**Background**

A robotics laboratory controls a humanoid robot from a distance. It needs a full-body exoskeleton master station: the operator stands in it with both forearms and both feet held, and feels the robot's movements. The station doesn't walk. A separate cabinet supplies power and holds the motion and safety controllers.

**Goals**

- Measure the force at each forearm and foot in all six components.
- Drive each shoulder and elbow after the robot. The hand's three rotations are only measured.
- Carry 5 kg steadily and 100 N briefly at each hand.
- Reach 650 mm from shoulder to hand. Swing the shoulder 100° forward and bend the elbow 95°.
- Move at 80°/s or more at the shoulder, and 130°/s in upper-arm twist and elbow.
- Hold the arms still when power fails, and let a helper free the operator.
- Let the operator stop the station with either hand.

**Constraints**

- Two stations a year, used indoors on level, dry floors.
- Operator about 1.75 m tall, in ski boots to ISO 5355 with 305 mm soles, 69 mm wide. Each foot may bear 1,000 N.
- Boot soles no more than 260 mm above the floor.
- Base within 1.6 × 1.6 m. With the arms hanging, no wider than 1.7 m and no higher than 2.0 m.
- Mass 100 kg.
- It rolls between rooms, and stands still at work without being fixed to the floor.
- Supply: 48 V, fused at 25 A for each arm, and 24 V for sensors and safety lines.
- The safety controller needs two independent position readings from every driven joint.
- The maker is a robotics workshop with machining, welding, sheet metal, 3D printing and electronics benches. It buys in castings, mouldings, extrusions, gears, composites and surface treatment.

## Design

**What the hands ask of the shoulder**

The arm held straight out is the hard case. I estimate that its own weight and 5 kg at the hand ask 84 N m of the shoulder swing (A1), 51 of the shoulder lift (A2), 29 of the upper-arm twist (A3) and 17 of the elbow (A4). I'll confirm these on the first arm. A brief 100 N instead of 50 N adds 50 N × 0.75 m = 37 N m at A1, so it needs 121 N m there. With the upper arm twisted, the forearm plate carries the hand forward, up to 0.85 m from the A1 axis, and the need grows to at least 121 + 100 N × 0.10 m = 131 N m.

Each arm beyond A1 weighs about 21 kg, too much to wear. It stands on a column behind the operator, who carries none of it. I could put the joints in line with his own, but a pitch frame is 104 mm wide over its plates and its gear motor is 197 mm long behind the mounting face. That doesn't fit beside a rib cage. So the elbow's frame is centred 656 mm from the middle plane, and a flat forearm plate reaches inward to put the hand 256 mm from it. The shoulder axis is 1,604 mm up, 1,375 above the boot soles.

**Four driven joints from one size of motor**

A gearhead on the joint's own axis is the simplest drive. The 52 mm planetary gives 45 N m steadily, though, and A1 needs 84. A larger one would sit in the cables' way. I put the motor beside the axis and let a toothed belt make the last reduction:

- A1, 172:1 and 22 to 56 teeth: 45 × 2.55 × 0.97 = 111 N m steady, 148 peak, 82°/s.
- A2, 172:1 and 22 to 44 teeth: 87 and 116 N m, 105°/s.
- A3 and A4, 111:1 and 22 to 48 teeth: 66 and 98 N m, 149°/s.

With the 48 teeth of A3 and A4, A1 would peak at 126 N m, 5 short of what the twisted arm asks. With the 111:1 gearhead it would be faster, but 78 N m doesn't hold 84.

At the gearhead's 60 N m peak the belt pulls 60 / 0.028 = 2.1 kN. I take a 25 mm wide belt of 8 mm pitch, rated at 3 kN. That pull would bend the gearhead's shaft, so the pinion runs on two bearings on a fixed sleeve and the shaft gives it torque only. Two jack screws push the motor's slide to tension the belt.

A1 and A3 are roll joints: a hollow 7075 spindle in two bearings 65 mm apart. The belt's two runs pull 2.2 kN together, 38.5 mm outside the bearing by the pulley: 2.2 × (1 + 38.5 / 65) = 3.5 kN on it. I estimate up to 2 kN more from a loaded arm; the bearing is rated at about 10 kN static. The motor plate is 10 mm thick with a 15 mm bolster behind it. I estimate that the pinion leans 0.235° against the 0.25° that belt makers allow. That is too thin a margin for an estimate: it has to be measured, and the bolster thickened if it fails.

A2 and A4 are pitch joints: two 10 mm plates 84 mm apart, with a keyed hub between them. A hub overhung from one plate would put the whole moment of the arm into that plate.

Two steel dogs on each large pulley meet a fixed pin at the ends of travel. I allow 7 kN for the empty arm's overrun at full speed; with 5 kg in the hand it is yet to be worked out. A dog's 10 mm spigot, bored for its screw, has 54 mm² left, so it sees 129 MPa in shear; 42CrMo4 takes that.

**The forearm and the free hand**

The forearm plate is 70 × 10 mm. The hand is 414 mm inboard of its pilot, so 100 N along the forearm makes 39 N m at the last hub screws, or 45 MPa. It also bends the plate by about 5 mm at the hand. The six-axis sensor at its tip measures force, not position, but the controller's clearances have to allow for the bend.

Beyond the sensor, three free axes follow the hand's movements, each with a pin in an arc slot and a Hall sensor. The cradle's own axis (A5) is held by the strapped forearm: 100 N at 155 mm is 15.5 N m, and over straps 140 mm apart that is 110 N in each. The straps tear open at 300 N. A6 lies along the forearm and A7 in the grip, so neither a push nor an upright payload turns them.

**A low deck under a tall column**

Height is scarce under the feet. Base and deck are slotted profile, each layer only 30 mm high: 30 × 60 lying flat, and 30 × 30. The foot sensor is sunk 10 mm into the sole plate. The soles come to 229 mm. Both layers on edge would make it 289.

A foot load of 1,000 N on the heel, 160 mm behind the sensor, makes 160 N m; the sensor is rated at 400.

The hands push against feet on the same frame, so the push doesn't tip the station, but the column has to carry it. At shoulder height 2 × 100 N × 1.5 m = 300 N m arrives at the column's foot. The loaded arms ahead of it add about 2 × 84 + 59 kg × 9.81 × 0.245 m = 310 N m; its joints have to be sized for both. Flat rails are weak there: even a solid 30 × 60 has only 135,000 mm⁴. A 50 × 50 × 3 tube under the middle adds 208,000. It leaves 15 mm above the floor when the station rolls, so door sills are a nuisance.

Six castors roll the station. At work six levelling feet lift the castors 1 mm clear.

**Making two a year**

At this number I avoid moulds and weld fixtures. The frame is sawn 6063 profile with slot nuts, which also lets me shift brackets on the first build. Flat plates are laser-cut and drilled. Bearing housings are turned from 6061, with both seats bored in one chucking so that they line up. Joint plates and hubs are milled. The cradles and grips have double curves and are printed in PETG. The socket box is bent from 5052 sheet. Gear motors, belts, pulleys, bearings, sensors, bindings, boots and stop switches are bought.

**Wires, and getting the operator out**

With the drives in the cabinet, every motor would need its own power, brake and encoder leads across every joint. Instead each joint has a driver board beside its motor, and one 7 mm trunk runs from board to board, through the 18 mm bores of the roll spindles and in an open loop round A2. Only thin leads go on past the elbow; the wrist sensor's 7 mm lead hangs down to the base. An arm draws 4 × 4.7 = 18.8 A steadily.

Each motor has a spring brake of 0.3 N m. At A1 that holds 0.3 × 172 × 56 / 22 = 131 N m before friction. A helper who bears the arm frees the brake with two sunk buttons on the board. They need the cabinet's 24 V, so that must be battery-backed; I have to ask the buyer for it. Each grip has a three-position enabling switch, and there are stop buttons on the base and behind the waist.

**Order of building**

Base first, then the deck built aside, column, bridge and shoulder beam, and the foot units. Each roll drive is built on the bench and screwed on, then the pitch frame slides over its end block and is dowelled. Forearm, sensor, cradle and grip follow. For a belt change, the one-flanged pinion slides off by hand with its bearings. At A1 and A3 the belt runs round the spindle, so there the next frame has to come off too.

**Against the brief**

- Forces in six components at forearms and feet: met, four sensors.
- Hand rotations measured: met, one sensor on each free axis.
- 5 kg steady: with the arm straight out A1 needs 84 N m, by estimate, of the 45 × 56 / 22 × 0.97 = 111 that it gives; to be tested with the upper arm twisted, where the hand stands further from the axis, and for creep of the printed cradle and bracket.
- 100 N briefly: not shown yet. With the upper arm twisted A1 needs at least 131 N m of its peak of 60 × 56 / 22 × 0.97 = 148. The other 17 have to cover the forearm's own weight, which moves forward too, and any acceleration; to be summed from the pieces' masses, then tested in that pose.
- Reach: met, 747 mm against 650, from the A1 axis with the elbow straight.
- Travel: met. Shoulder 117° against 100° and elbow 107° against 95°, 3° short of the hard stops.
- Speed: met at the motor's 6,000 rpm, 82°/s against 80 at the slowest shoulder axis, A1 with its 56-tooth pulley, and 149°/s against 130 at twist and elbow.
- Holding without power, release with the 24 V on, and stopping with either hand: provided, to be tested.
- Boots: met by the bindings, set for soles of 305 × 69 mm. Fit at 1.75 m is to be tried. 1,000 N a foot: within the sensors' ratings; the deck's bars are to be load-tested.
- Sole height: met, 229 mm against 260.
- Size: met, within 1.6 × 1.6, 1.7 and 2.0 m. Base 1,378 × 1,353 mm with the castors turned outward, 1.50 m over the hanging elbows, 1,788 mm high.
- Mass: missed. Base 33, column group 17.5, foot units 15 and arms 49.4 make about 115 kg. I see no cheap way to shed 15 kg, so I ask the buyer whether a station that rolls may weigh that much, and its belt covers on top.
- Rolling, and standing unfixed: to be tested. Even sideways it needs a doorway over 1,353 mm wide; the buyer has to check his.
- Supply: met at 18.8 A steady, with the 24 V on its own pins. The 25.6 A peak is just over the fuse's rating and has to stay brief.
- Two position readings: one encoder on the joint and one on the motor, but not shown to be independent. Both share a driver board and a CAN bus; the safety assessment has to allow that, or one needs its own path.

These weak spots stay open. Belts and pulleys are open, and a finger can reach them. Each drive needs a sheet cover over both, which adds some mass and has to come off for a belt change. The large pulleys stand up to 21 mm out past their plates, so a cover has to close behind them too, and still clear the dogs, the tension screws and, at A1 and A3, the turning spindle. That has yet to be worked out, and until then guarding is missed. No stop on a single axis can keep an arm off the operator, so that rests on the cabinet's safety controller. A grip turned inward can also reach the column and the waist stop at the hard stops, so the controller keeps each grip 25 mm off both, whichever way its free axes turn it. How far an arm runs on after a stop at full speed has to be measured with a dummy in the station, and the controller's limits set by it, before anyone is strapped in. The model below doesn't have the covers yet; I release it only with them, and after the dummy's trial.

design.py (build123d, millimetres) builds the pieces and their assembly, and ends with product, the parts list, where each made piece names the folder of its shop programs. Its other words: bodies: what moves as one, the first standing still; joins: how the copies of a body hold; joints: a tree, each at 0 in the pose drawn; stops: copies that meet at the end of a range; couples: gears, screws, belts and cables; cables: drawn only; order: each copy with the way it comes from, and how far; show: about six seconds of the product at work; carries: the load of its use; yearly: how many are made in a year; spec: the ratings, loads, sizes and flows of such a product; drives: what moves each axis; tools: tool points with their payload. Part 1 of 5:

FILE: design.py
"""Exoskeleton master station: two belt-driven arms on a column, and two force-sensing foot units on a castered frame."""
import math
from collections import defaultdict, namedtuple

from build123d import *


# ---------------------------------------------------------------- threads and fits
PITCH = {3: 0.5, 4: 0.7, 5: 0.8, 6: 1, 8: 1.25, 12: 1.75}
CORE = {3: 2.5, 4: 3.3, 5: 4.2, 6: 5, 8: 6.8, 12: 10.2}
CLEAR = {3: 3.4, 4: 4.5, 5: 5.5, 6: 6.6, 8: 9}
COUNTERBORE = {4: 8, 5: 10, 6: 11, 8: 15}
WASHER = {4: (4.3, 9, 0.8), 5: (5.3, 10, 1), 6: (6.4, 12, 1.6)}  # ISO 7089
SINK = 2.24  # head of an ISO 10642 screw, in diameters
SLIP = 0.04  # taken off a spigot
PRESS = 0.02  # taken off a bearing's seat (N7), or the hole of a driven pin
DOWEL, DOWEL_L = 5, 12  # ISO 2338 and DIN 7979
SPRING_PIN_WALL, SPRING_PIN_TAPER, SPRING_PIN_SLOT = 1, 1, 0.6  # ISO 8752, of a dowel's size: where a pair stands beside a spigot, they give to their holes' places
LEAD = 0.5  # lead-in chamfer
SPIGOT = 3  # length of a pilot
POCKET_R = 10  # corners of milled pockets

# ---------------------------------------------------------------- slotted profiles
Groove = namedtuple("Groove", "grid mouth lip wide side floor deep thread wall")
SLOT6 = Groove(grid=30, mouth=6.2, lip=3, wide=17, side=5, floor=8.6, deep=9.2, thread=6, wall=1.5)
SLOT8 = Groove(grid=40, mouth=8.2, lip=4.5, wide=20, side=8.5, floor=12.6, deep=12.2, thread=8, wall=2)
BAR, POST = SLOT6.grid, 2 * SLOT8.grid
PROFILE_R, END_THREAD = 2, 22
CORE_LEDGE, HEAD_WAY = 2, 10.5  # a core reaches so far past its slot's floor; passes an M6 head
POST_BORE = 34.3  # takes the neck's pilot
LIGHT_CORE = 13.2  # where the cores of the light 80 x 80 series begin
NECK_DOWELS = [(12, -24), (12, 24)]  # carry a roll joint's torque into the beam's cores or the shoulder hub

# ---------------------------------------------------------------- base
FRAME_W, OUTRIGGER_L = 760, 1350
CASTOR_H, CASTOR_D, CASTOR_W, CASTOR_TRAIL = 58, 40, 18, 14
CASTOR_PLATE, CASTOR_PITCH, CASTOR_STEM = (100, 60, 8), 58, 15
CASTOR_X = (OUTRIGGER_L - CASTOR_PLATE[0]) / 2
BASE_Z = CASTOR_H + CASTOR_PLATE[2]  # underside of the lower frame
DECK_Z = BASE_Z + BAR  # underside of the deck
DECK_TOP = DECK_Z + BAR
RAIL_X = FRAME_W / 2 - BAR
CROSS_L = FRAME_W - 4 * BAR
FRONT_Y, REAR_Y = -15, 1170  # ends of the base rails
FRONT_BAR_L, FRONT_BAR_X = 1160, 110
CROSS_Y = (450, 945)
MID_CASTOR_Y = 440
RAIL_FOOT_Y, CASTOR_LIFT = (MID_CASTOR_Y + CASTOR_PITCH, 1110), 1  # at work it stands on six levelling feet, its castors clear of the floor
KEEL, KEEL_WALL, KEEL_SCREWS, KEEL_WAY = 50, 3, 26, 13  # a square tube under the column, which takes its moment past the flat rails
KEEL_CROSSINGS = (*CROSS_Y, REAR_Y + BAR)
KEEL_L, KEEL_Y = KEEL_CROSSINGS[2] - KEEL_CROSSINGS[0] + 2 * BAR, (KEEL_CROSSINGS[0] + KEEL_CROSSINGS[2]) / 2
DECK_END = 715
BEARER_PITCH, TOE_BEARER_Y, INNER_RAIL_X = 75, 340, 90
DECK_SCREW_Y = (60, 680)
CENTRE_PLATE, CENTRE_PLATE_Y = (206, 750, 3), 365
CENTRE_PLATE_HOLES = [(x, y - CENTRE_PLATE_Y) for x in (-INNER_RAIL_X, INNER_RAIL_X) for y in (FRONT_Y + BAR / 2, TOE_BEARER_Y + BAR / 2, DECK_END + BAR / 2)]
EYE_PLATE, EYE_Y = (60, 70, 12), 310
EYE_PLATE_HOLES = [(-BAR / 2, -26), (BAR / 2, 26)]
STOP_PLATE, STOP_X, STOP_BOX_Y = (70, 140, 6), -245, 35  # the box stands STOP_BOX_Y behind the plate's middle
STOP_PLATE_HOLES = [(-20, -55), (20, -25)]
STOP_BOX_HOLES = [(-20, -27), (20, 27)]
PANEL_L, PANEL_H, PANEL_FOOT, PANEL_T, PANEL_X = 255, 42, 2 * BAR, 3, 322  # socket panel: a channel with glands in front and sockets behind
SOCKET_PITCH, SOCKET_Z, SOCKETS, SOCKET_HOLE, GLAND_HOLE = 25, 25, 9, 16.4, 12.4
PANEL_SCREWS = [(-4 * SOCKET_PITCH, -BAR / 2), (4 * SOCKET_PITCH, BAR / 2)]
HOOD_T, HOOD_TAB, HOOD_EDGE = 2, 18, 6.5  # the cover over it
HOOD_L = PANEL_L + 4 * HOOD_T
HOOD_SCREWS = [(s * (HOOD_L / 2 + HOOD_TAB - HOOD_EDGE), -s * BAR / 2) for s in (-1, 1)]
EARTH_CLIP_X = (595, 640)
SADDLE, SADDLE_PITCH, SADDLE_GRIP = (36, 16, 10), 20, 0.4  # screwed clamp for two cables
Bracket = namedtuple("Bracket", "leg wide t hole thread")
CORNER, GUSSET = Bracket(28, 20, 4, 18, 6), Bracket(70, 38, 6, 45, 8)

# ---------------------------------------------------------------- foot units
FOOT_X, FOOT_Y, FOOT_L = 165, 565, 550
FOOT_PLATE = (120, 180, 8)
FOOT_PLATE_HOLES = [(x, y) for x in (-50, 50) for y in (-BEARER_PITCH, BEARER_PITCH)]
FOOT_SENSOR_D, FOOT_SENSOR_H, FOOT_SENSOR_PCD, FOOT_SENSOR_THREAD = 100, 30, 80, 13
SOLE_T, SOLE_SEAT_D, SOLE_SEAT, SOLE_SCREW_Y = 20, FOOT_SENSOR_D + 6, 10, (68, 255)
SOLE_POCKET, SOLE_POCKET_Y = (68, 165, 16), 161.5
BOOT_L, BOOT_W, TOE_LUG, HEEL_LUG = 305, 69, 19, 30  # ski boot sole, ISO 5355
TOE_Y, BINDING_H, TOE_SCREW_Y, HEEL_SCREW_Y = 420, 15, 45, 95
PEG_D, PEG_L, PEG_LEAD = CORE[8] + PRESS, 10, 0.8  # the beam cap's pegs, as fitted
PEG_WAIST, PEG_FLANK = 5, 30  # the diamond peg's width, and the angle of its flanks

# ---------------------------------------------------------------- column and shoulder beam
COLUMN_Y, COLUMN_L = 1090, 1680
COLUMN_PLATE, COLUMN_PLATE_Y = (340, 315, 12), 1072.5
COLUMN_PLATE_HOLES = [(x, y - COLUMN_PLATE_Y) for x in (-150, -70, 70, 150) for y in (CROSS_Y[1] - BAR / 2, REAR_Y + 1.5 * BAR)]
GUSSET_SEATS = [((-20, -40), (0, -1)), ((20, -40), (0, -1)), ((-40, 20), (-1, 0)), ((40, 20), (1, 0))]  # place on the column's foot, way out
SADDLE_SEATS = {"left": ((140, 1060), (1, 0)), "right": ((-40, 958), (1, 0))}  # where each arm's cables are clamped to the column plate, and their way on
STOP_ARM, STOP_ARM_Z = (70, 240, 10), 1150  # carries a second emergency stop behind the operator's waist
STOP_ARM_BOX = (STOP_ARM[0] - STOP_ARM[1]) / 2
STOP_CLAMP_Z, COLUMN_CLAMP_Z = (920, 620, 320), (1450, 1160, 870, 580, 290)  # hold that stop's lead and the left arm's cables on the column
HANGER, HANGER_X, HANGER_Z, HANGING_X = (160, 30, 10), -42, 1540, -104  # the right arm's cables hang from a bar on the column's back, out of the cuff's way
SHOULDER_Y, SHOULDER_Z, BEAM_L = 845, 1604, 420
BRIDGE_PLATE, BRIDGE_SCREWS = (170, POST, 15), 130
BRIDGE_L = COLUMN_Y - SHOULDER_Y - POST - 2 * BRIDGE_PLATE[2]

# ---------------------------------------------------------------- gear motor, belt and pulleys
GEAR_D, GEAR_L, GEAR_PILOT, GEAR_PCD, GEAR_SHAFT, GEAR_SHAFT_L = 52, 78, 28, 42, 14, 47
GEAR_COLLAR = 17  # the shaft's shoulder
MOTOR_D, MOTOR_L, BRAKE_D, BRAKE_L, TACHO_L = 40, 71, 44, 30, 18
GEAR_RATIO = {"Slow": 172, "Fast": 111}  # A1 and A2, A3 and A4
GEAR_RATED, GEAR_PEAK = 45, 60  # N m that the gearhead bears at its shaft
MOTOR_RATED, MOTOR_PEAK, MOTOR_RPM = 0.32, 0.47, 6000  # N m at 4.7 A and at 7 A
GEAR_EFFICIENCY, BELT_EFFICIENCY = 0.89, 0.97
BRAKE_TORQUE = 0.3  # N m: it holds the loaded arm, and slips before the gearhead's peak
BELT_PITCH, BELT_W, BELT_BACK, BELT_LAND, BELT_TOOTH = 8, 25, 1.55, 0.69, 3.4  # HTD 8M
PINION_TEETH, LIFT_TEETH, WHEEL_TEETH, SWING_TEETH = 22, 44, 48, 56  # the last is A1's
BELT_L = {"Swing": 568, "Roll": 528, "Shoulder": 624, "Elbow": 616}
PULLEY_W, PULLEY_RIM, PULLEY_Z = 31, 2, 19  # heights are from the gearhead's face
PULLEY_DISH, SWING_DISH, LIFT_DISH = (76, 104, 12), (76, 124, 12), (76, 96, 24)  # in both faces of the 48-tooth and 56-tooth pulleys and the inner face of the 44-tooth one
PULLEY_SEAT_D, PULLEY_SEAT, PULLEY_PCD, PULLEY_BORE, PULLEY_WEB = 72, 7, 60, 46, 22
# the pinion is a bell that runs on two bearings on a fixed sleeve, right under the belt: the gearhead's shaft gives it torque only
PINION_BEARING, PINION_Z, PINION_HUB_D, PINION_WEB, PINION_LEDGE, PINION_WASHER = (30, 42, 7), 5, 24, 7, 1.5, (5.5, 18, 2)
PINION_SEAT_Z = PULLEY_Z + PULLEY_W / 2 + PINION_BEARING[2]
# gear motor and sleeve hang on a slide, which two jack screws push off two pins to tension the belt, and four screws clamp
TENSION, MOTOR_SLOT = 5, GEAR_D + 0.4
SLIDE_T, SLIDE_SINK = 8, (9, 5)
SLIDE_EAR, SLIDE_WAIST, SLIDE_TAIL = (11, 27, 42), (-20, 30), (-48, -32, 17.5)  # places along the belt, half width
SLIDE_SCREWS = [(x, s * y) for x, y in ((19, 30), (-39, 10)) for s in (-1, 1)]
JACK_Y, JACK_OUT, JACK_THREAD, JACK_PROUD = 37.5, 5, 11, 7
# hard stops: two dogs on each large pulley meet a pin on the plate under it, when they are LIMIT_ANGLE from it. Each is a steel head, screwed down
# on its shoulder, with a spigot that takes the shear; they bear 7 kN, the empty arm's overrun at full speed
LIMIT_D, LIMIT_PROUD, LIMIT_ANGLE, LIMIT_BOSS = 15, 8, 19.5, 18
LIMIT_SEAT_D, LIMIT_SEAT, LIMIT_SPIGOT, DOG_SINK = 10, 6, 5.5, (9, 5)
LIMIT_R = LIMIT_D / 2 / math.sin(math.radians(LIMIT_ANGLE / 2))

# ---------------------------------------------------------------- bearings and joint encoder
JOURNAL, DRIVE_JOURNAL, BEARING_EDGE = 35, 40, 0.3
ROLL_BEARING, PITCH_BEARING, WRIST_BEARING = (JOURNAL, 62, 14), (JOURNAL, 47, 7), (15, 28, 7)
DRIVE_BEARING = (DRIVE_JOURNAL, 62, 12)  # next to the pulley of every joint
CAP_D, CAP_T, CAP_PCD, CAP_PILOT, CAP_SPIGOT = 40, 6, 24, 12, 2
HOLLOW_CAP_PCD, HOLLOW_CAP_PILOT = 27, 21
DRAW = 0.3  # a pitch shaft ends this far inside its bearing, so that the cap clamps rings, spacers and hub
MAGNET_D, MAGNET_H, MAGNET_SEAT = 6, 3, 6.1
ENCODER_D, ENCODER_H, ENCODER_EARS, ENCODER_EAR_T, ENCODER_GAP = 26, 14, 34, 3, 2
CODE_RING, READ_HEAD, READ_GAP, READ_EARS = (CAP_D + 0.05, 46, 5), (9, 16, 21), 0.5, 26  # ring encoder of a hollow roll joint
READ_X = CODE_RING[1] / 2 + READ_GAP + READ_HEAD[0] / 2
WIRE_HOLE = 18  # passes a lead with its plug on; a split grommet closes it

# ---------------------------------------------------------------- roll joints A1 and A3; z runs from the neck's foot to the output
NECK_D, NECK_BORE, NECK_L, NECK_FLOOR, NECK_PILOT, NECK_WIRE_Z = 82, 72, 48, 12, 34, 22
FLANGE_D, FLANGE_PCD, NECK_FLANGE_T, HOUSING_FLANGE_T = 115, 100, 9, 5
DRIVER_WAY, PULLEY_WAYS = 8, (0, 80, 160, -160, -80)  # holes in motor plate and pulley, through which a driver reaches the flange's screws
HOUSING_D, HOUSING_BORE, HOUSING_PCD, HOUSING_PILOT = 88, 56, 78, 68
HOUSING_RELIEF, HOUSING_LEDGE = 68, 4  # hollowed between its seats
NECK_ROOM = 16  # under the cap, where the trunk bends into the spindle
JOURNAL_Z = NECK_FLOOR + NECK_ROOM + CAP_T
MOTOR_PLATE_Z, MOTOR_PLATE_T, MOTOR_PLATE_W, MOTOR_PLATE_NOSE, PILOT_H = 110, 10, 92, 36, 2
# a bolster on the motor plate's back keeps the pinion upright against the taut belt: a collar by the housing, and a rib to each side of the gear motor
BOLSTER_T, BOLSTER_X, BOLSTER_RIB_Y, BOLSTER_BORE = 15, (15, 128), (29, 42), HOUSING_D + 1
ROLL_CENTRES, SWING_CENTRES = 119.4, 120.1  # A1's belt sets the slide a little further out on the same plate
ROLL_SEAT_Z, SEAT_FLANGE_T = MOTOR_PLATE_Z + PULLEY_Z + PULLEY_W - PULLEY_SEAT, 18
ROLL_L, SPINDLE_D, SPINDLE_PCD, SPINDLE_PILOT = 188, 56, 42, 30
SPINDLE_BORE = 18  # the trunk runs through it
ROLL_WEB = (82, 35)  # where the driver's web stands on the bolster

# ---------------------------------------------------------------- pitch joints A2 and A4; x runs from the axis to the frame's root
FRAME_GAP, SIDE_T, SIDE_W, SIDE_CORNER = 84, 10, 86, 25
SIDE_OUT = FRAME_GAP / 2 + SIDE_T
BLOCK_T, BLOCK_BOSS, BLOCK_W, BLOCK_DISC, BLOCK_SCREWS, BLOCK_R = 6, 12, 80, 125, 44, 4
BLOCK_DOWELS = 66  # two a plate place the frame and carry its twist
ROOT_GAP, BOSS_LEAD = 0.5, 1  # a plate's cut end stays off the block's shelf; the boss's lead-in
CHANNEL_X, CHANNEL_W, CHANNEL_DEEP = (12, 31), 8, 10  # leads the trunk out past the gearhead
Frame = namedtuple("Frame", "length centres teeth")
SHOULDER, ELBOW = Frame(220, 177.8, LIFT_TEETH), Frame(233, 164.7, WHEEL_TEETH)
SEAT_DEEP, SEAT_HOLE, DRIVE_HOLE, TAIL_HOLE = 8, 43.5, 57, 56
RUNG_X, RUNG_T, RUNG_SCREWS, RUNG_WAY = (60, 122), 8, 44, (44, 24)
WEB_X, WEB_W, WEB_T, WEB_SCREWS, WEB_BOSS_D, WEB_BOSS_H = sum(RUNG_X) / 2, 52, 8, 28, 7, 4
WINDOW, WINDOW_AT, WINDOW_R = (30, 20), (85, 24), 6
BOARD, BOARD_R, BOARD_HOLES = (50, 76, 1.6), 2, [(x, y) for x in (-21, 21) for y in (-34, 34)]
SHAFT_END = SIDE_OUT - SEAT_DEEP + PITCH_BEARING[2]
SHAFT_FLANGE_Z = SIDE_OUT - SEAT_DEEP + DRIVE_BEARING[2] + 1  # clear of the drive bearing: the rear one alone places the shaft
KEY_W, KEY_H, KEY_L, KEY_SEAT, KEY_WAY = 10, 8, 50, 5, 3.3  # DIN 6885 A
HUB_W = FRAME_GAP - 2
SPACER_L = SIDE_OUT - SEAT_DEEP - HUB_W / 2
COVER_D, COVER_BORE, COVER_PCD, COVER_FLOOR = 62, 44, 54, 6
COVER_ROOM = SHAFT_END + CAP_T + ENCODER_GAP + ENCODER_H - SIDE_OUT
IDLER, IDLER_D, SLEEVE_D, SLEEVE_L = (112, 27.5), 13, 9, 42  # the rollers stand 0.6 off the straight runs, and only catch a slack one
IDLER_BAR_W, IDLER_BAR_T, IDLER_LOBE = 11, 4, 16
CONNECTOR, CONNECTOR_SCREWS, CONNECTOR_FOOT = (76, 18, 40), 28, 8
# the driver board's sockets
SOCKET_AT = {"in": (8.7, -32), "out": (-8.7, -32), "bus in": (10, -24), "bus out": (-10, -24), "motor": (0, 28), "brake": (20.5, 13), "encoder": (-20.5, 17), "grip": (-20.5, -2)}
SOCKET_H = 5
RELEASE_AT = [(s * 12.2, 33.4) for s in (-1, 1)]  # its two brake release buttons
GUARD_H, GUARD_Y, GUARD_WALL, GUARD_WELL, GUARD_FIN = 8, (30, 40), 2.4, 9.6, 4.5  # they lie sunk in the wells of a guard
TRUNK_D, MOTOR_LEAD_D, LEAD_D = 7, 4, 3  # cables
CLIP, CLIP_T = 14, 2.5

# ---------------------------------------------------------------- links
LIFT_X = BEAM_L / 2 + ROLL_L + BLOCK_T + SHOULDER.length  # A2 from the middle
ARM_OUT, ARM_DROP, SHOULDER_HUB_R, SHOULDER_HUB_CHEEK = 32, 50, 32, 38
ELBOW_DROP = ARM_DROP + ROLL_L + BLOCK_T + ELBOW.length
ELBOW_HUB_L, ELBOW_HUB_D, ELBOW_HUB_CORNER = 78, 98, 27
ELBOW_HUB_NOSE = 60  # clears the rung with the elbow fully bent
ELBOW_WINDOW, ELBOW_WINDOW_X, ELBOW_HOLE, ELBOW_HOLE_PCD = (32, 56), 43, 20, 68  # lightening
FOREARM_OUT, FOREARM_L, FOREARM_W, FOREARM_T, FOREARM_NOSE, FOREARM_SCREWS = 14, 337, 70, 10, 38, 42
FOREARM_CORNER, FOREARM_DOWEL = 18, (40, 0)
PLUG_D, PLUG_L = 25, 16
SENSOR_BLOCK, SENSOR_BLOCK_CORNER, SENSOR_OUT, SENSOR_BLOCK_SCREWS = (80, 76, 12), 20, 42, 25
SENSOR_D, SENSOR_BODY, SENSOR_L, SENSOR_PILOT, SENSOR_PCD = 75, 24, 33, 31.5, 50  # ISO 9409-1-50-4-M6
SENSOR_LEAD, SENSOR_WINDOW, SENSOR_WINDOW_TURN = (45, 0, 30), (20, 9, 2), -70
WRIST_FLANGE_D, WRIST_FLANGE_T, WRIST_PCD, WRIST_D, WRIST_L = 68, 7, 56, 46, 43
WRIST_SEAT_Z, WRIST_BORE = 9, 24.5
WRIST_HUB_D, WRIST_HUB_L, WRIST_HUB_PCD = 46, 39, 32
WRIST_RING, WRIST_PROBE_Z, WRIST_PROBE_L, WRIST_PROBE_OUT = (15.05, 22, 10), 29, 11, 9  # magnet ring and Hall probe that read A5
PROBE_SEAT = (20, 2.5)  # a spot face for the probe's lock nut
STOP_R, STOP_PIN, STOP_PIN_L, STOP_SLOT, STOP_DEEP, ROLL_RANGE = 18.5, 5, 16, 5.2, 6, 80
# the cradle: x along the forearm, y outward, z up, from the end of the wrist hub
CRADLE_Y, CRADLE_Z, CRADLE_WALL, LUG_T, LUG_R = 38, 100, 4, 12, 30
CRADLE_ARC = [(-165, 56), (-85, 61), (70, 46)]  # x, outer radius
CRADLE_REAR, CRADLE_RIM = -160, [(-108, 145), (-99, 130), (-84, 118), (-50, 111), (-5, 110), (38, 106), (64, 84), (69, 30)]
CUFF_GAP = 92  # degrees: the cuff is open on top, so that the forearm is laid into it
# two straps tie the forearm in, and so hold A5 both ways: 100 N at the grip is 110 N in each. Each passes under the shell, through two slots in its floor
STRAP_X, STRAP_W, STRAP_T, STRAP_BRIDGE, STRAP_SLOT = {"Cuff": -140, "Wrist": 0}, 25, 1.5, 40, 3  # bridge and slot in degrees
CRADLE_LUG = [(62, 66), (48, 90), (-66, 90), (-102, 62)]
CRADLE_HAUNCH = [(-72, 44), (38, 44), (54, 66), (44, 86), (-64, 86), (-94, 62)]
CRADLE_RIBS = [((-132, 124), (1.5, -9), 5, 50), ((-48, 99), (17, -1), 4, 36)]  # two rows on each flank: the first rib's middle, the step, count, length
RIB_W, RIB_H, RIB_SLANT = 4, 1.7, -22
PAD_Z, PAD_X, PAD, PAD_SCREWS = 41, 42, (52, 38, 22), (38, 24)
BRACKET_ROWS = [(14, 21, 22, 52), (44, 22, 22, 60), (74, 24, 26, 73), (102, 29, 48, 99), (130, 29, 59, 102), (150, 24, 66, 98), (162, 15, 73, 91)]  # x, half width, bottom, top
BRACKET_CORNER, BRACKET_HEEL = 6, 12  # the tongue's bevels, and the wall behind the yoke
BRACKET_SEAT = 2  # the yoke's seat is shallow, so that the foot and the leads of the tilted and turned grip clear the deck beside it
# A6 lies in the forearm's axis and A7 in the grip's, so that neither a push along the forearm nor the payload turns them.
# Their sizes are from where they cross, x forward and z up
GRIP_X, TWIST_RANGE, FLEX_RANGE = 124, 80, 60
Bush = namedtuple("Bush", "bore outside long flange")  # ISO 3547
AXLE_BUSH, FOOT_BUSH, HEAD_BUSH, BUSH_FLANGE_T, BUSH_PLAY = Bush(8, 10, 5.5, 15), Bush(10, 12, 9, 18), Bush(8, 10, 8, 0), 1, 0.06
KNUCKLE_D, KNUCKLE_L, KNUCKLE_SET_X, AXLE_D, AXLE_L = 28, 32, -11.5, AXLE_BUSH.bore, 45
KNUCKLE_PIN, KNUCKLE_PIN_L, KNUCKLE_SLOT, KNUCKLE_SLOT_DEEP, TWIST_STOP_R, FLEX_STOP_R = 4, 12, 4.4, 5, 10, 12  # a pin in an arc slot ends each axis
YOKE_X, YOKE_W, YOKE_FLOOR, YOKE_FOOT, YOKE_GAP = (-24, 33), 26, -15, -22, KNUCKLE_L + 2 * BUSH_FLANGE_T + 0.2
YOKE_SCREWS, YOKE_WEB, YOKE_PLAY = [(x, y) for x in (-11, 11) for y in (-7, 7)], 9, 0.2
STEM_D, STEM_FOOT, STEM_SHOULDER, STEM_STEP, STEM_L, STEM_PLAY = 14, -11, 15, 47, 60, 0.25
MARKER_D, MARKER_H, MARKER_L, ANGLE_SENSOR, ANGLE_SENSOR_Z, SENSOR_WIRE_D = 11, 4, 8, (13, 5), 65.5, 1.5  # a magnet screw in the end of axle and stem, and the sensor that faces it
GRIP_ROWS = [(16, 0, 20, 17), (27, 0, 17, 15), (55, 3, 20, 16), (85, 7, 20, 15), (103, 11, 21, 16), (117, 15, 25, 20), (130, 15, 25, 18)]  # z, forward, half length, half width
GRIP_CROWN_R, GRIP_PANEL, GRIP_PANEL_AT = 2, (22, 11, 3), (36, 120.5)  # the head's rounded rim and its sunk front panel: size, x and z
GRIP_WEB, GRIP_BORE = 3, ANGLE_SENSOR[0] + 0.3  # the magnet screw holds the grip down by this web
TRIGGER_D, TRIGGER_L, TRIGGER_Z, TRIGGER_X = 16, 16, 88, 23  # enabling switch: on only while it is held half way
TRIGGER_ROOM, TRIGGER_FLANGE, TRIGGER_SCREWS = 12, (32, 18, 2), [(-12, 0), (12, 0)]  # the room is behind it, for its terminals
GRIP_WAY, GRIP_WAY_D, GRIP_PORT = [(1, 83), (10.5, 71), (10.5, 26), (24, 26)], 5.5, 10  # x and z along the way of its lead and the sensor's

# ---------------------------------------------------------------- axes: range and pose, from the arm hanging straight
RANGE = {"A1": (-10, 120), "A2": (-8, 32), "A3": (-10, 80), "A4": (-20, 110), "A5": (-ROLL_RANGE, ROLL_RANGE),
         "A6": (-TWIST_RANGE, TWIST_RANGE), "A7": (-FLEX_RANGE, FLEX_RANGE)}  # the hard stops; A2's inner one keeps forearm and cradle 80 off the middle plane, but not a grip that is turned inward
POSE = {"right": {"A1": 22, "A2": -5, "A3": 29, "A4": 79, "A5": 19}, "left": {"A1": 28, "A2": -1, "A3": 26, "A4": 65, "A5": 8}}
Limit = namedtuple("Limit", "zero sense pin")  # on the plate: where the pulley's x points at 0, which way it turns, where the fixed pin stands
LIMITS = {"A1": Limit(90, -1, -145), "A2": Limit(180, 1, 40), "A3": Limit(180, -1, 145), "A4": Limit(180, -1, -45)}

# ================================================================ holes and sketches that many pieces use
UP, DOWN = (0, 0, 1), (0, 0, -1)
STANDING, HANGING = (Align.CENTER, Align.CENTER, Align.MIN), (Align.CENTER, Align.CENTER, Align.MAX)
Drilling = namedtuple("Drilling", "at along d depth point tap thread sink ream", defaults=(False, 0, 0, 0, False))


def ring(pcd, count, start=0):
    return [(pcd / 2 * math.cos(a), pcd / 2 * math.sin(a)) for a in (math.radians(start + 360 * k / count) for k in range(count))]


def square(pitch):
    return [(x, y) for x in (-pitch / 2, pitch / 2) for y in (-pitch / 2, pitch / 2)]


def at_z(points, z):
    return [(x, y, z) for x, y in points]


def through(points, along, d, depth, sink=0):
    return [Drilling(p, along, d, depth, sink=sink) for p in points]


def flat(points, along, d, depth, lead=0):
    """Flat-bottomed: a counterbore or a pilot's seat."""
    return [Drilling(p, along, d, depth, point="flat", sink=lead and d + 2 * lead) for p in points]


def tapped(points, along, m, thread):
    """Blind, drilled three pitches deeper than the thread."""
    return [Drilling(p, along, CORE[m], thread + 3 * PITCH[m], "cone", m, thread) for p in points]


def tapped_through(points, along, m, depth):
    return [Drilling(p, along, CORE[m], depth, False, m, depth) for p in points]


def reamed(points, along, depth, blind=False, under=0, d=DOWEL):
    """For a dowel; under: reamed so much smaller, where the fit alone keeps it in."""
    return [Drilling(p, along, d - under, depth, blind and "cone", ream=True) for p in points]


def dowelled(points, along):
    """Blind, for half a dowel."""
    return reamed(points, along, DOWEL_L / 2 + 2, blind=True)


def counterbored(points, along, m, depth, deep):
    return through(points, along, CLEAR[m], depth) + flat(points, along, COUNTERBORE[m], deep)


def countersunk(points, along, m, depth):
    return through(points, along, CLEAR[m], depth, sink=SINK * m)


def half_section(points):
    with BuildSketch(Plane.XZ) as section:
        Polygon(*points, align=None)
    return section.sketch


def drills(holes):
    """The metal that a list of holes takes away."""
    tools = []
    for h in holes:
        r = h.d / 2
        wall = [(h.sink / 2, 0), (r, h.sink / 2 - r)] if h.sink else [(h.tap / 2, 0), (h.tap / 2, h.thread)] if h.tap else [(r, 0)]
        if h.tap and h.thread < h.depth:
            wall += [(r, h.thread)]
        if not h.tap or h.thread < h.depth:
            wall += [(r, h.depth)]
        tip = h.depth + (r / math.tan(math.radians(59)) if h.point == "cone" else 0)
        with BuildPart() as tool:
            revolve(half_section([(0, 0), *wall, (0, tip)]), axis=Axis.Z)
        tools.append(Plane(h.at, z_dir=h.along).location * tool.part)
    return tools


def bore_mouth(d, z, way):
    """The lead-in of a bore whose mouth is at z and looks toward way (1 up, -1 down)."""
    return half_section([(0, z), (d / 2 + LEAD, z), (d / 2, z - way * LEAD), (0, z - way * LEAD)])


def pitch_radius(teeth):
    return teeth * BELT_PITCH / (2 * math.pi)


def polar(r, angle):
    return ring(2 * r, 1, angle)[0]


def dog_angles(axis):
    """Where the pulley's two dogs stand on it: for the low and the high end of the range."""
    zero, sense, pin = LIMITS[axis]
    return [pin - zero - sense * (end + s * LIMIT_ANGLE) for s, end in zip((-1, 1), RANGE[axis])]


def limit_spots(*angles):
    """To both sides, for the left and the right arm."""
    return [polar(LIMIT_R, a) for a in sorted({s * angle % 360 for angle in angles for s in (-1, 1)})]


def dog_spots(axes):
    return limit_spots(*[angle for axis in axes for angle in dog_angles(axis)])


# ================================================================ profiles, along z about their middle
def cells(groove, nx, ny):
    return [((i - (nx - 1) / 2) * groove.grid, (j - (ny - 1) / 2) * groove.grid) for i in range(nx) for j in range(ny)]


def profile_section(groove, nx, ny, light=False):
    w, h, g = nx * groove.grid, ny * groove.grid, groove
    half = [(1, g.mouth / 2), (-g.lip, g.mouth / 2), (-g.lip, g.wide / 2), (-g.side, g.wide / 2), (-g.deep, g.floor / 2)]
    mouths = [Location((s * w / 2, y, 0), 90 - 90 * s) for s in (-1, 1) for _, y in cells(g, 1, ny)]
    mouths += [Location((x, s * h / 2, 0), 90 * s) for s in (-1, 1) for x, _ in cells(g, nx, 1)]
    hollow, corner = g.grid - g.wide - 2 * g.wall, (g.grid - g.wide) / 2
    with BuildSketch() as section:
        RectangleRounded(w, h, PROFILE_R)
        with Locations(*mouths):
            Polygon(*half, *[(x, -y) for x, y in half[::-1]], align=None, mode=Mode.SUBTRACT)
        with Locations(*cells(g, nx, ny)):
            Circle(CORE[g.thread] / 2, mode=Mode.SUBTRACT)
        with GridLocations(w - corner, h - corner, 2, 2):
            RectangleRounded(corner - 2 * g.wall, corner - 2 * g.wall, 0.5, mode=Mode.SUBTRACT)
        if nx > 1:
            RectangleRounded(hollow, h - 2 * g.wall - 1, 1, mode=Mode.SUBTRACT)
        if ny > 1:
            RectangleRounded(w - 2 * g.wall - 1, hollow, 1, mode=Mode.SUBTRACT)
            if light:
                for turn in (0, 90):
                    RectangleRounded(w - 2 * (g.deep + g.wall), 2 * LIGHT_CORE, 2, rotation=turn, mode=Mode.SUBTRACT)
            else:
                Circle(POST_BORE / 2, mode=Mode.SUBTRACT)
        elif nx > 1:
            RectangleRounded(g.grid - g.floor - 2 * CORE_LEDGE, 2 * (g.grid / 2 - g.deep), 0.5, mode=Mode.SUBTRACT)
    return section.sketch


Profile = namedtuple("Profile", "groove nx ny length holes light")


def profile(groove, nx, ny, length, ends=(), across=(), sunk=True, upright=(), wells=(), dowels=(), light=False):
    """ends: those that are tapped (-1, 1); across: places of screws that pass from +x; upright: places of screws that pass along y;
    dowels: their places in the tapped ends; wells: (place, d, face) of the holes through which a stem stands into the hollow"""
    w, h, m = nx * groove.grid, ny * groove.grid, groove.thread
    holes = [Drilling((x, y, s * length / 2), (0, 0, -s), CORE[m], END_THREAD + 3 * PITCH[m], "cone", m, END_THREAD) for s in ends for x, y in cells(groove, nx, ny)]
    entries = [(w / 2, 0, z) for z in across]
    holes += through(entries, (-1, 0, 0), CLEAR[m], w)
    if nx > 1:  # the heads pass the outer core and bear on the inner one, so that the hollow isn't squeezed
        holes += through(entries, (-1, 0, 0), HEAD_WAY, w / 2 - 5)
    elif sunk:
        holes += flat(entries, (-1, 0, 0), COUNTERBORE[m], groove.deep)
    tops = [(groove.grid / 2, h / 2, z) for z in upright]
    holes += through(tops, (0, -1, 0), CLEAR[m], h)
    for s in (-1, 1):  # a washer seat in both faces: the same rail serves left and right
        holes += flat([(x, s * y, z) for x, y, z in tops], (0, -s, 0), WASHER[6][1] + 1, groove.deep)
    holes += [Drilling((0, s * h / 2, z), (0, -s, 0), d, h / 2 - 3) for z, d, s in wells]
    holes += [h for s in ends for h in dowelled(at_z(dowels, s * length / 2), (0, 0, -s))]
    return Profile(groove, nx, ny, length, holes, light)


def cores(middle):
    return [middle - BAR / 2, middle + BAR / 2]


RAIL_CORES = cores(-RAIL_X) + cores(RAIL_X)
RAIL_Y, DECK_Y = (FRONT_Y + REAR_Y) / 2, (FRONT_Y + DECK_END) / 2
DECK_BARS_Y = [FRONT_Y + BAR / 2] + [FOOT_Y + k * BEARER_PITCH for k in (-1, 0, 1)]
CROSS_CORES, DECK_CORES = [y for middle in CROSS_Y for y in cores(middle)], DECK_BARS_Y + cores(TOE_BEARER_Y)
INNER_RAIL_Y = (FRONT_Y + TOE_BEARER_Y) / 2
OUTRIGGER = profile(SLOT6, 2, 1, OUTRIGGER_L, across=RAIL_CORES, wells=[(s * x, CLEAR[8], 1) for s in (-1, 1) for x in (CASTOR_X - CASTOR_PITCH / 2, CASTOR_X + CASTOR_PITCH / 2)])
BASE_RAIL = profile(SLOT6, 2, 1, REAR_Y - FRONT_Y, ends=(-1, 1), across=[y - RAIL_Y for y in CROSS_CORES],
                    wells=[(y - RAIL_Y, CLEAR[8], s) for y in (MID_CASTOR_Y, *RAIL_FOOT_Y) for s in (-1, 1)])
CROSS_MEMBER = profile(SLOT6, 2, 1, CROSS_L, ends=(-1, 1))
FRONT_BAR = profile(SLOT6, 1, 1, FRONT_BAR_L, across=[x - FRONT_BAR_X for x in RAIL_CORES], sunk=False)
DECK_RAIL = profile(SLOT6, 2, 1, DECK_END - FRONT_Y, ends=(1,), across=[y - DECK_Y for y in DECK_CORES], upright=[y - DECK_Y for y in DECK_SCREW_Y],
                    wells=[(EYE_Y - DECK_Y, 14, s) for s in (-1, 1)])
DECK_BAR = profile(SLOT6, 1, 1, CROSS_L, ends=(-1, 1))
DECK_END_BAR = profile(SLOT6, 1, 1, FRAME_W, across=RAIL_CORES)
INNER_RAIL = profile(SLOT6, 1, 1, TOE_BEARER_Y - FRONT_Y - 2 * BAR)
FOOT_BEAM = profile(SLOT8, 2, 1, FOOT_L)
COLUMN = profile(SLOT8, 2, 2, COLUMN_L, ends=(-1,), light=True)
BRIDGE = profile(SLOT8, 2, 2, BRIDGE_L, ends=(-1, 1), light=True)
SHOULDER_BEAM = profile(SLOT8, 2, 2, BEAM_L, ends=(-1, 1), dowels=[(-x, y) for x, y in NECK_DOWELS])


def make_profile(p):
    with BuildPart() as bar:
        extrude(profile_section(p.groove, p.nx, p.ny, p.light), amount=p.length / 2, both=True)
        if p.holes:
            add(drills(p.holes), mode=Mode.SUBTRACT)
    return bar.part


def make_outrigger():
    return make_profile(OUTRIGGER)


def make_base_rail():
    return make_profile(BASE_RAIL)


def make_cross_member():
    return make_profile(CROSS_MEMBER)


def make_front_bar():
    return make_profile(FRONT_BAR)


def make_deck_rail():
    return make_profile(DECK_RAIL)


def make_deck_bar():
    return make_profile(DECK_BAR)


def make_deck_end_bar():
    return make_profile(DECK_END_BAR)


def make_inner_rail():
    return make_profile(INNER_RAIL)


def make_foot_beam():
    return make_profile(FOOT_BEAM)


def make_column():
    return make_profile(COLUMN)


def make_bridge():
    return make_profile(BRIDGE)


def make_shoulder_beam():
    return make_profile(SHOULDER_BEAM)


KEEL_BOLTS = [(s * KEEL_SCREWS / 2, y - KEEL_Y) for middle in KEEL_CROSSINGS for s, y in zip((-1, 1), cores(middle))]
KEEL_HOLES = through(at_z(KEEL_BOLTS, KEEL / 2), DOWN, CLEAR[6], KEEL_WALL) + through(at_z(KEEL_BOLTS, -KEEL / 2), UP, KEEL_WAY, KEEL_WALL)


def make_keel():
    with BuildPart() as keel:
        with BuildSketch(Plane.XZ):
            Rectangle(KEEL, KEEL)
            Rectangle(KEEL - 2 * KEEL_WALL, KEEL - 2 * KEEL_WALL, mode=Mode.SUBTRACT)
        extrude(amount=KEEL_L / 2, both=True)
        add(drills(KEEL_HOLES), mode=Mode.SUBTRACT)
    return keel.part


# ================================================================ flat plates, standing on z = 0
Plate = namedtuple("Plate", "size radius holes")


def plate(size, radius, clear=(), m=6, more=()):
    return Plate(size, radius, through(at_z(clear, size[2]), DOWN, CLEAR[m], size[2]) + list(more))


COLUMN_OFF = COLUMN_Y - COLUMN_PLATE_Y
COLUMN_CORES = [(x, y + COLUMN_OFF) for x, y in cells(SLOT8, 2, 2)]
GUSSET_FEET = [(x + GUSSET.hole * u, y + GUSSET.hole * v + COLUMN_OFF) for (x, y), (u, v) in GUSSET_SEATS]
SADDLE_FEET = [(x, y - COLUMN_PLATE_Y) for (x, y), _ in SADDLE_SEATS.values()]
CASTOR_STEMS, CASTOR_SCREWS = [(-CASTOR_PITCH / 2, 0), (CASTOR_PITCH / 2, 0)], [(0, -BAR / 2), (0, BAR / 2)]
FOOT_SENSOR_HOLES = ring(FOOT_SENSOR_PCD, 4, 45)
CENTRE_SHEET = plate(CENTRE_PLATE, 3, CENTRE_PLATE_HOLES)
COLUMN_SHEET = plate(COLUMN_PLATE, 5, COLUMN_PLATE_HOLES, more=through(at_z(COLUMN_CORES, COLUMN_PLATE[2]), DOWN, CLEAR[8], COLUMN_PLATE[2])
                     + tapped_through(at_z(GUSSET_FEET + SADDLE_FEET, COLUMN_PLATE[2]), DOWN, 8, COLUMN_PLATE[2]))
CASTOR_SHEET = plate(CASTOR_PLATE, 4, CASTOR_SCREWS, more=tapped_through(at_z(CASTOR_STEMS, CASTOR_PLATE[2]), DOWN, 8, CASTOR_PLATE[2]))
EYE_SHEET = plate(EYE_PLATE, 4, EYE_PLATE_HOLES, more=tapped_through([(0, 0, EYE_PLATE[2])], DOWN, 12, EYE_PLATE[2]))
STOP_SHEET = plate(STOP_PLATE, 4, STOP_PLATE_HOLES, more=tapped_through([(x, y + STOP_BOX_Y, STOP_PLATE[2]) for x, y in STOP_BOX_HOLES], DOWN, 4, STOP_PLATE[2]))
STOP_ARM_HOLES = [(x, STOP_ARM[1] / 2 - GUSSET.hole) for x, _ in cells(SLOT8, 2, 1)]
STOP_ARM_SHEET = plate(STOP_ARM, 6, more=tapped_through(at_z(STOP_ARM_HOLES, STOP_ARM[2]), DOWN, 8, STOP_ARM[2])
                       + tapped_through([(x, y + STOP_ARM_BOX, STOP_ARM[2]) for x, y in STOP_BOX_HOLES], DOWN, 4, STOP_ARM[2]))
HANGER_HOLES = [(x - HANGER_X, 0) for x, _ in cells(SLOT8, 2, 1)]
HANGER_SHEET = plate(HANGER, 6, HANGER_HOLES, 8, tapped_through([(HANGING_X - HANGER_X, 0, HANGER[2])], DOWN, 8, HANGER[2]))
FOOT_SHEET = plate(FOOT_PLATE, 4, FOOT_PLATE_HOLES, more=countersunk(at_z(FOOT_SENSOR_HOLES, 0), UP, 8, FOOT_PLATE[2]))
BRIDGE_NUTS = [(x, y) for x in (-BRIDGE_SCREWS / 2, BRIDGE_SCREWS / 2) for _, y in cells(SLOT8, 1, 2)]
BRIDGE_SINK = 9
BRIDGE_SHEET = plate(BRIDGE_PLATE, 4, BRIDGE_NUTS, 8, counterbored(at_z(cells(SLOT8, 2, 2), BRIDGE_PLATE[2]), DOWN, 8, BRIDGE_PLATE[2], BRIDGE_SINK))


def make_plate(p):
    with BuildPart() as sheet:
        with BuildSketch():
            RectangleRounded(p.size[0], p.size[1], p.radius)
        extrude(amount=p.size[2])
        add(drills(p.holes), mode=Mode.SUBTRACT)
    return sheet.part


def make_centre_plate():
    return make_plate(CENTRE_SHEET)


def make_column_plate():
    return make_plate(COLUMN_SHEET)


def make_castor_plate():
    return make_plate(CASTOR_SHEET)


def make_eye_plate():
    return make_plate(EYE_SHEET)


def make_stop_plate():
    return make_plate(STOP_SHEET)


def make_foot_plate():
    return make_plate(FOOT_SHEET)


def make_bridge_plate():
    return make_plate(BRIDGE_SHEET)


def make_stop_arm():
    return make_plate(STOP_ARM_SHEET)


def make_cable_hanger():
    return make_plate(HANGER_SHEET)


SOCKET_X = [(k - SOCKETS / 2) * SOCKET_PITCH for k in range(SOCKETS + 1)]  # a gland faces each; the first place is the earth stud's


def bent_section(points, t):
    """Sheet along a middle line, bent at an inner radius of one thickness."""
    with BuildSketch() as section:
        with BuildLine() as middle:
            FilletPolyline(*points, radius=1.5 * t)
        trace(middle.edges(), line_width=t)
    return section.sketch


def make_socket_panel():
    wall = (PANEL_FOOT - PANEL_T) / 2
    section = bent_section([(-wall, PANEL_H), (-wall, PANEL_T / 2), (wall, PANEL_T / 2), (wall, PANEL_H)], PANEL_T)
    stud, *sockets = [(x, PANEL_FOOT / 2, SOCKET_Z) for x in SOCKET_X]
    with BuildPart() as panel:
        extrude(Plane.YZ * section, amount=PANEL_L / 2, both=True)
        add(drills(through(sockets, (0, -1, 0), SOCKET_HOLE, PANEL_T) + through([stud], (0, -1, 0), CLEAR[5], PANEL_T)), mode=Mode.SUBTRACT)
        add(drills(through([(x, -PANEL_FOOT / 2, SOCKET_Z) for x in SOCKET_X], (0, 1, 0), GLAND_HOLE, PANEL_T)), mode=Mode.SUBTRACT)
        add(drills(through(at_z(PANEL_SCREWS, 0), UP, CLEAR[6], PANEL_T)), mode=Mode.SUBTRACT)
    return panel.part


def make_socket_cover():
    wall = (HOOD_L - HOOD_T) / 2
    half = [(wall, PANEL_H + HOOD_T / 2), (wall, HOOD_T / 2), (HOOD_L / 2 + HOOD_TAB, HOOD_T / 2)]
    section = bent_section([(-x, z) for x, z in half[::-1]] + half, HOOD_T)
    with BuildPart() as cover:
        extrude(Plane.XZ * section, amount=PANEL_FOOT / 2, both=True)
        add(drills(through(at_z(HOOD_SCREWS, 0), UP, CLEAR[6], HOOD_T)), mode=Mode.SUBTRACT)
    return cover.part


SOLE_SCREWS = [(x, s * y) for x, _ in cells(SLOT8, 2, 1) for y in SOLE_SCREW_Y for s in (-1, 1)]
SOLE_HOLES = through(at_z(SOLE_SCREWS, 0), UP, CLEAR[8], SOLE_T) + countersunk(at_z(FOOT_SENSOR_HOLES, SOLE_T), DOWN, 8, SOLE_T - SOLE_SEAT)


def sole_pockets():
    with BuildSketch() as pockets:
        with Locations((0, -SOLE_POCKET_Y), (0, SOLE_POCKET_Y)):
            RectangleRounded(SOLE_POCKET[0], SOLE_POCKET[1], POCKET_R)
    return pockets.sketch

def make_sole_plate():
    with BuildPart() as sole:
        Box(POST, FOOT_L, SOLE_T, align=STANDING)
        Cylinder(SOLE_SEAT_D / 2, SOLE_SEAT, align=STANDING, mode=Mode.SUBTRACT)
        extrude(sole_pockets(), amount=SOLE_POCKET[2], mode=Mode.SUBTRACT)
        add(drills(SOLE_HOLES), mode=Mode.SUBTRACT)
    return sole.part


# ================================================================ roll joint
def chamfered(points, *corners, by=LEAD):
    """A turned outline with a lead-in at each of the listed corners."""
    out = []
    for k, p in enumerate(points):
        for q in (points[k - 1], points[(k + 1) % len(points)]) if k in corners else (p,):
            step = by / math.dist(p, q) if k in corners else 0
            out.append((p[0] + (q[0] - p[0]) * step, p[1] + (q[1] - p[1]) * step))
    return out


def make_turned(outline, holes=()):
    with BuildPart() as piece:
        revolve(half_section(outline), axis=Axis.Z)
        if holes:
            add(drills(holes), mode=Mode.SUBTRACT)
    return piece.part


ENCODER_SCREWS = [(-ENCODER_EARS / 2, 0), (ENCODER_EARS / 2, 0)]
FLANGE_SCREWS, HOUSING_SCREWS = ring(FLANGE_PCD, 6), ring(HOUSING_PCD, 6)
FLANGE_DOWEL, HOUSING_DOWEL, SPINDLE_DOWEL, PULLEY_DOWELS = [(0, FLANGE_PCD / 2)], [(0, HOUSING_PCD / 2)], [(-SPINDLE_PCD / 2, 0)], ring(PULLEY_PCD, 2, 90)
READ_SCREWS, HOLLOW_CAP_SCREWS = [(READ_X, -READ_EARS / 2), (READ_X, READ_EARS / 2)], ring(HOLLOW_CAP_PCD, 3)
ROLL_SEAT, DRIVE_SEAT, PITCH_SEAT, WRIST_SEAT, PINION_SEAT = (bearing[1] - PRESS for bearing in (ROLL_BEARING, DRIVE_BEARING, PITCH_BEARING, WRIST_BEARING, PINION_BEARING))
PULLEY_SCREWS, SPINDLE_SCREWS, CAP_SCREWS, GEAR_SCREWS = ring(PULLEY_PCD, 6), ring(SPINDLE_PCD, 6, 30), ring(CAP_PCD, 3), ring(GEAR_PCD, 4, 45)
NECK_OUTLINE = chamfered([(0, -SPIGOT), ((NECK_PILOT - SLIP) / 2, -SPIGOT), ((NECK_PILOT - SLIP) / 2, 0), (NECK_D / 2, 0), (NECK_D / 2, NECK_L - NECK_FLANGE_T), (FLANGE_D / 2, NECK_L - NECK_FLANGE_T),
                          (FLANGE_D / 2, NECK_L), (NECK_BORE / 2, NECK_L), (NECK_BORE / 2, NECK_FLOOR), (0, NECK_FLOOR)], 1, 3, 5, 6, 7)
NECK_HOLES = (through(at_z(cells(SLOT8, 2, 2), 0), UP, CLEAR[8], NECK_FLOOR) + tapped(at_z(READ_SCREWS, NECK_FLOOR), DOWN, 3, 7)
              + tapped_through(at_z(FLANGE_SCREWS, NECK_L), DOWN, 5, NECK_FLANGE_T) + reamed(at_z(FLANGE_DOWEL, NECK_L), DOWN, NECK_FLANGE_T, under=PRESS) + dowelled(at_z(NECK_DOWELS, 0), UP)
              + [h for s in (-1, 1) for h in through([(0, s * NECK_D / 2, NECK_WIRE_Z)], (0, -s, 0), WIRE_HOLE, 7)])


def make_neck():
    return make_turned(NECK_OUTLINE, NECK_HOLES)


HOUSING_END = MOTOR_PLATE_Z + PILOT_H
RELIEF_Z = (JOURNAL_Z + ROLL_BEARING[2] + HOUSING_LEDGE, HOUSING_END - DRIVE_BEARING[2] - HOUSING_LEDGE)
HOUSING_OUTLINE = chamfered([(ROLL_SEAT / 2, JOURNAL_Z), ((NECK_BORE - SLIP) / 2, JOURNAL_Z), ((NECK_BORE - SLIP) / 2, NECK_L), (FLANGE_D / 2, NECK_L), (FLANGE_D / 2, NECK_L + HOUSING_FLANGE_T),
                             (HOUSING_D / 2, NECK_L + HOUSING_FLANGE_T), (HOUSING_D / 2, MOTOR_PLATE_Z), ((HOUSING_PILOT - SLIP) / 2, MOTOR_PLATE_Z), ((HOUSING_PILOT - SLIP) / 2, HOUSING_END),
                             (DRIVE_SEAT / 2, HOUSING_END), (DRIVE_SEAT / 2, HOUSING_END - DRIVE_BEARING[2]), (HOUSING_BORE / 2, HOUSING_END - DRIVE_BEARING[2]),
                             (HOUSING_BORE / 2, JOURNAL_Z + ROLL_BEARING[2]), (ROLL_SEAT / 2, JOURNAL_Z + ROLL_BEARING[2])], 0, 1, 3, 4, 6, 8, 9)
HOUSING_HOLES = (through(at_z(FLANGE_SCREWS, NECK_L), UP, CLEAR[5], HOUSING_FLANGE_T) + reamed(at_z(FLANGE_DOWEL, NECK_L), UP, HOUSING_FLANGE_T)
                 + tapped(at_z(HOUSING_SCREWS, MOTOR_PLATE_Z), DOWN, 5, 13) + dowelled(at_z(HOUSING_DOWEL, MOTOR_PLATE_Z), DOWN))


def make_roll_housing():
    with BuildPart() as housing:
        revolve(half_section(HOUSING_OUTLINE), axis=Axis.Z)
        with Locations((0, 0, RELIEF_Z[0])):
            Cylinder(HOUSING_RELIEF / 2, RELIEF_Z[1] - RELIEF_Z[0], align=STANDING, mode=Mode.SUBTRACT)
        add(drills(HOUSING_HOLES), mode=Mode.SUBTRACT)
    return housing.part


JOURNAL_FIT, DRIVE_FIT = JOURNAL + 0.01, DRIVE_JOURNAL + 0.01  # k5; the journals are stepped, so that each ring is pressed along its own seat only
DRIVE_JOURNAL_Z = HOUSING_END - DRIVE_BEARING[2] - 2
SPINDLE_OUTLINE = chamfered([(SPINDLE_BORE / 2, JOURNAL_Z + SPIGOT), (HOLLOW_CAP_PILOT / 2, JOURNAL_Z + SPIGOT), (HOLLOW_CAP_PILOT / 2, JOURNAL_Z), (JOURNAL_FIT / 2, JOURNAL_Z),
                             (JOURNAL_FIT / 2, DRIVE_JOURNAL_Z), (DRIVE_FIT / 2, DRIVE_JOURNAL_Z), (DRIVE_FIT / 2, HOUSING_END),
                             (PULLEY_BORE / 2 - 0.25, HOUSING_END), (PULLEY_BORE / 2 - 0.25, ROLL_SEAT_Z), ((PULLEY_SEAT_D - SLIP) / 2, ROLL_SEAT_Z),
                             ((PULLEY_SEAT_D - SLIP) / 2, ROLL_SEAT_Z + SEAT_FLANGE_T), (SPINDLE_D / 2, ROLL_SEAT_Z + SEAT_FLANGE_T), (SPINDLE_D / 2, ROLL_L),
                             ((SPINDLE_PILOT - SLIP) / 2, ROLL_L), ((SPINDLE_PILOT - SLIP) / 2, ROLL_L + SPIGOT), (SPINDLE_BORE / 2, ROLL_L + SPIGOT)], 2, 3, 5, 7, 9, 10, 12, 14, 15)
SPINDLE_HOLES = (tapped(at_z(HOLLOW_CAP_SCREWS, JOURNAL_Z), UP, 3, 8) + tapped(at_z(PULLEY_SCREWS, ROLL_SEAT_Z), UP, 6, 12) + tapped(at_z(SPINDLE_SCREWS, ROLL_L), DOWN, 6, 15)
                 + dowelled(at_z(SPINDLE_DOWEL, ROLL_L), DOWN) + dowelled(at_z(PULLEY_DOWELS, ROLL_SEAT_Z), UP))


def make_roll_spindle():
    return make_turned(SPINDLE_OUTLINE, SPINDLE_HOLES)


CAP_OUTLINE = chamfered([(0, MAGNET_H), (MAGNET_SEAT / 2, MAGNET_H), (MAGNET_SEAT / 2, 0), (CAP_D / 2, 0), (CAP_D / 2, CAP_T), ((CAP_PILOT - SLIP) / 2, CAP_T),
                         ((CAP_PILOT - SLIP) / 2, CAP_T + CAP_SPIGOT), (0, CAP_T + CAP_SPIGOT)], 3, 4, 6)
CAP_HOLES = countersunk(at_z(CAP_SCREWS, 0), UP, 4, CAP_T)


def make_shaft_cap():
    return make_turned(CAP_OUTLINE, CAP_HOLES)


HOLLOW_CAP_OUTLINE = chamfered([(SPINDLE_BORE / 2, 0), (CAP_D / 2, 0), (CAP_D / 2, CAP_T), ((HOLLOW_CAP_PILOT - SLIP) / 2, CAP_T), ((HOLLOW_CAP_PILOT - SLIP) / 2, CAP_T + CAP_SPIGOT),
                                (SPINDLE_BORE / 2, CAP_T + CAP_SPIGOT)], 0, 1, 2, 4)
HOLLOW_CAP_HOLES = countersunk(at_z(HOLLOW_CAP_SCREWS, 0), UP, 3, CAP_T)


def make_hollow_cap():
    return make_turned(HOLLOW_CAP_OUTLINE, HOLLOW_CAP_HOLES)


# f6: the inner rings stand still under a standing load, so they slide on, and the pinion with its bearings goes on and off by hand
SLEEVE_FIT, SLEEVE_BORE, SLEEVE_RECESS = PINION_BEARING[0] - 0.03, PINION_HUB_D + 1, 3.5
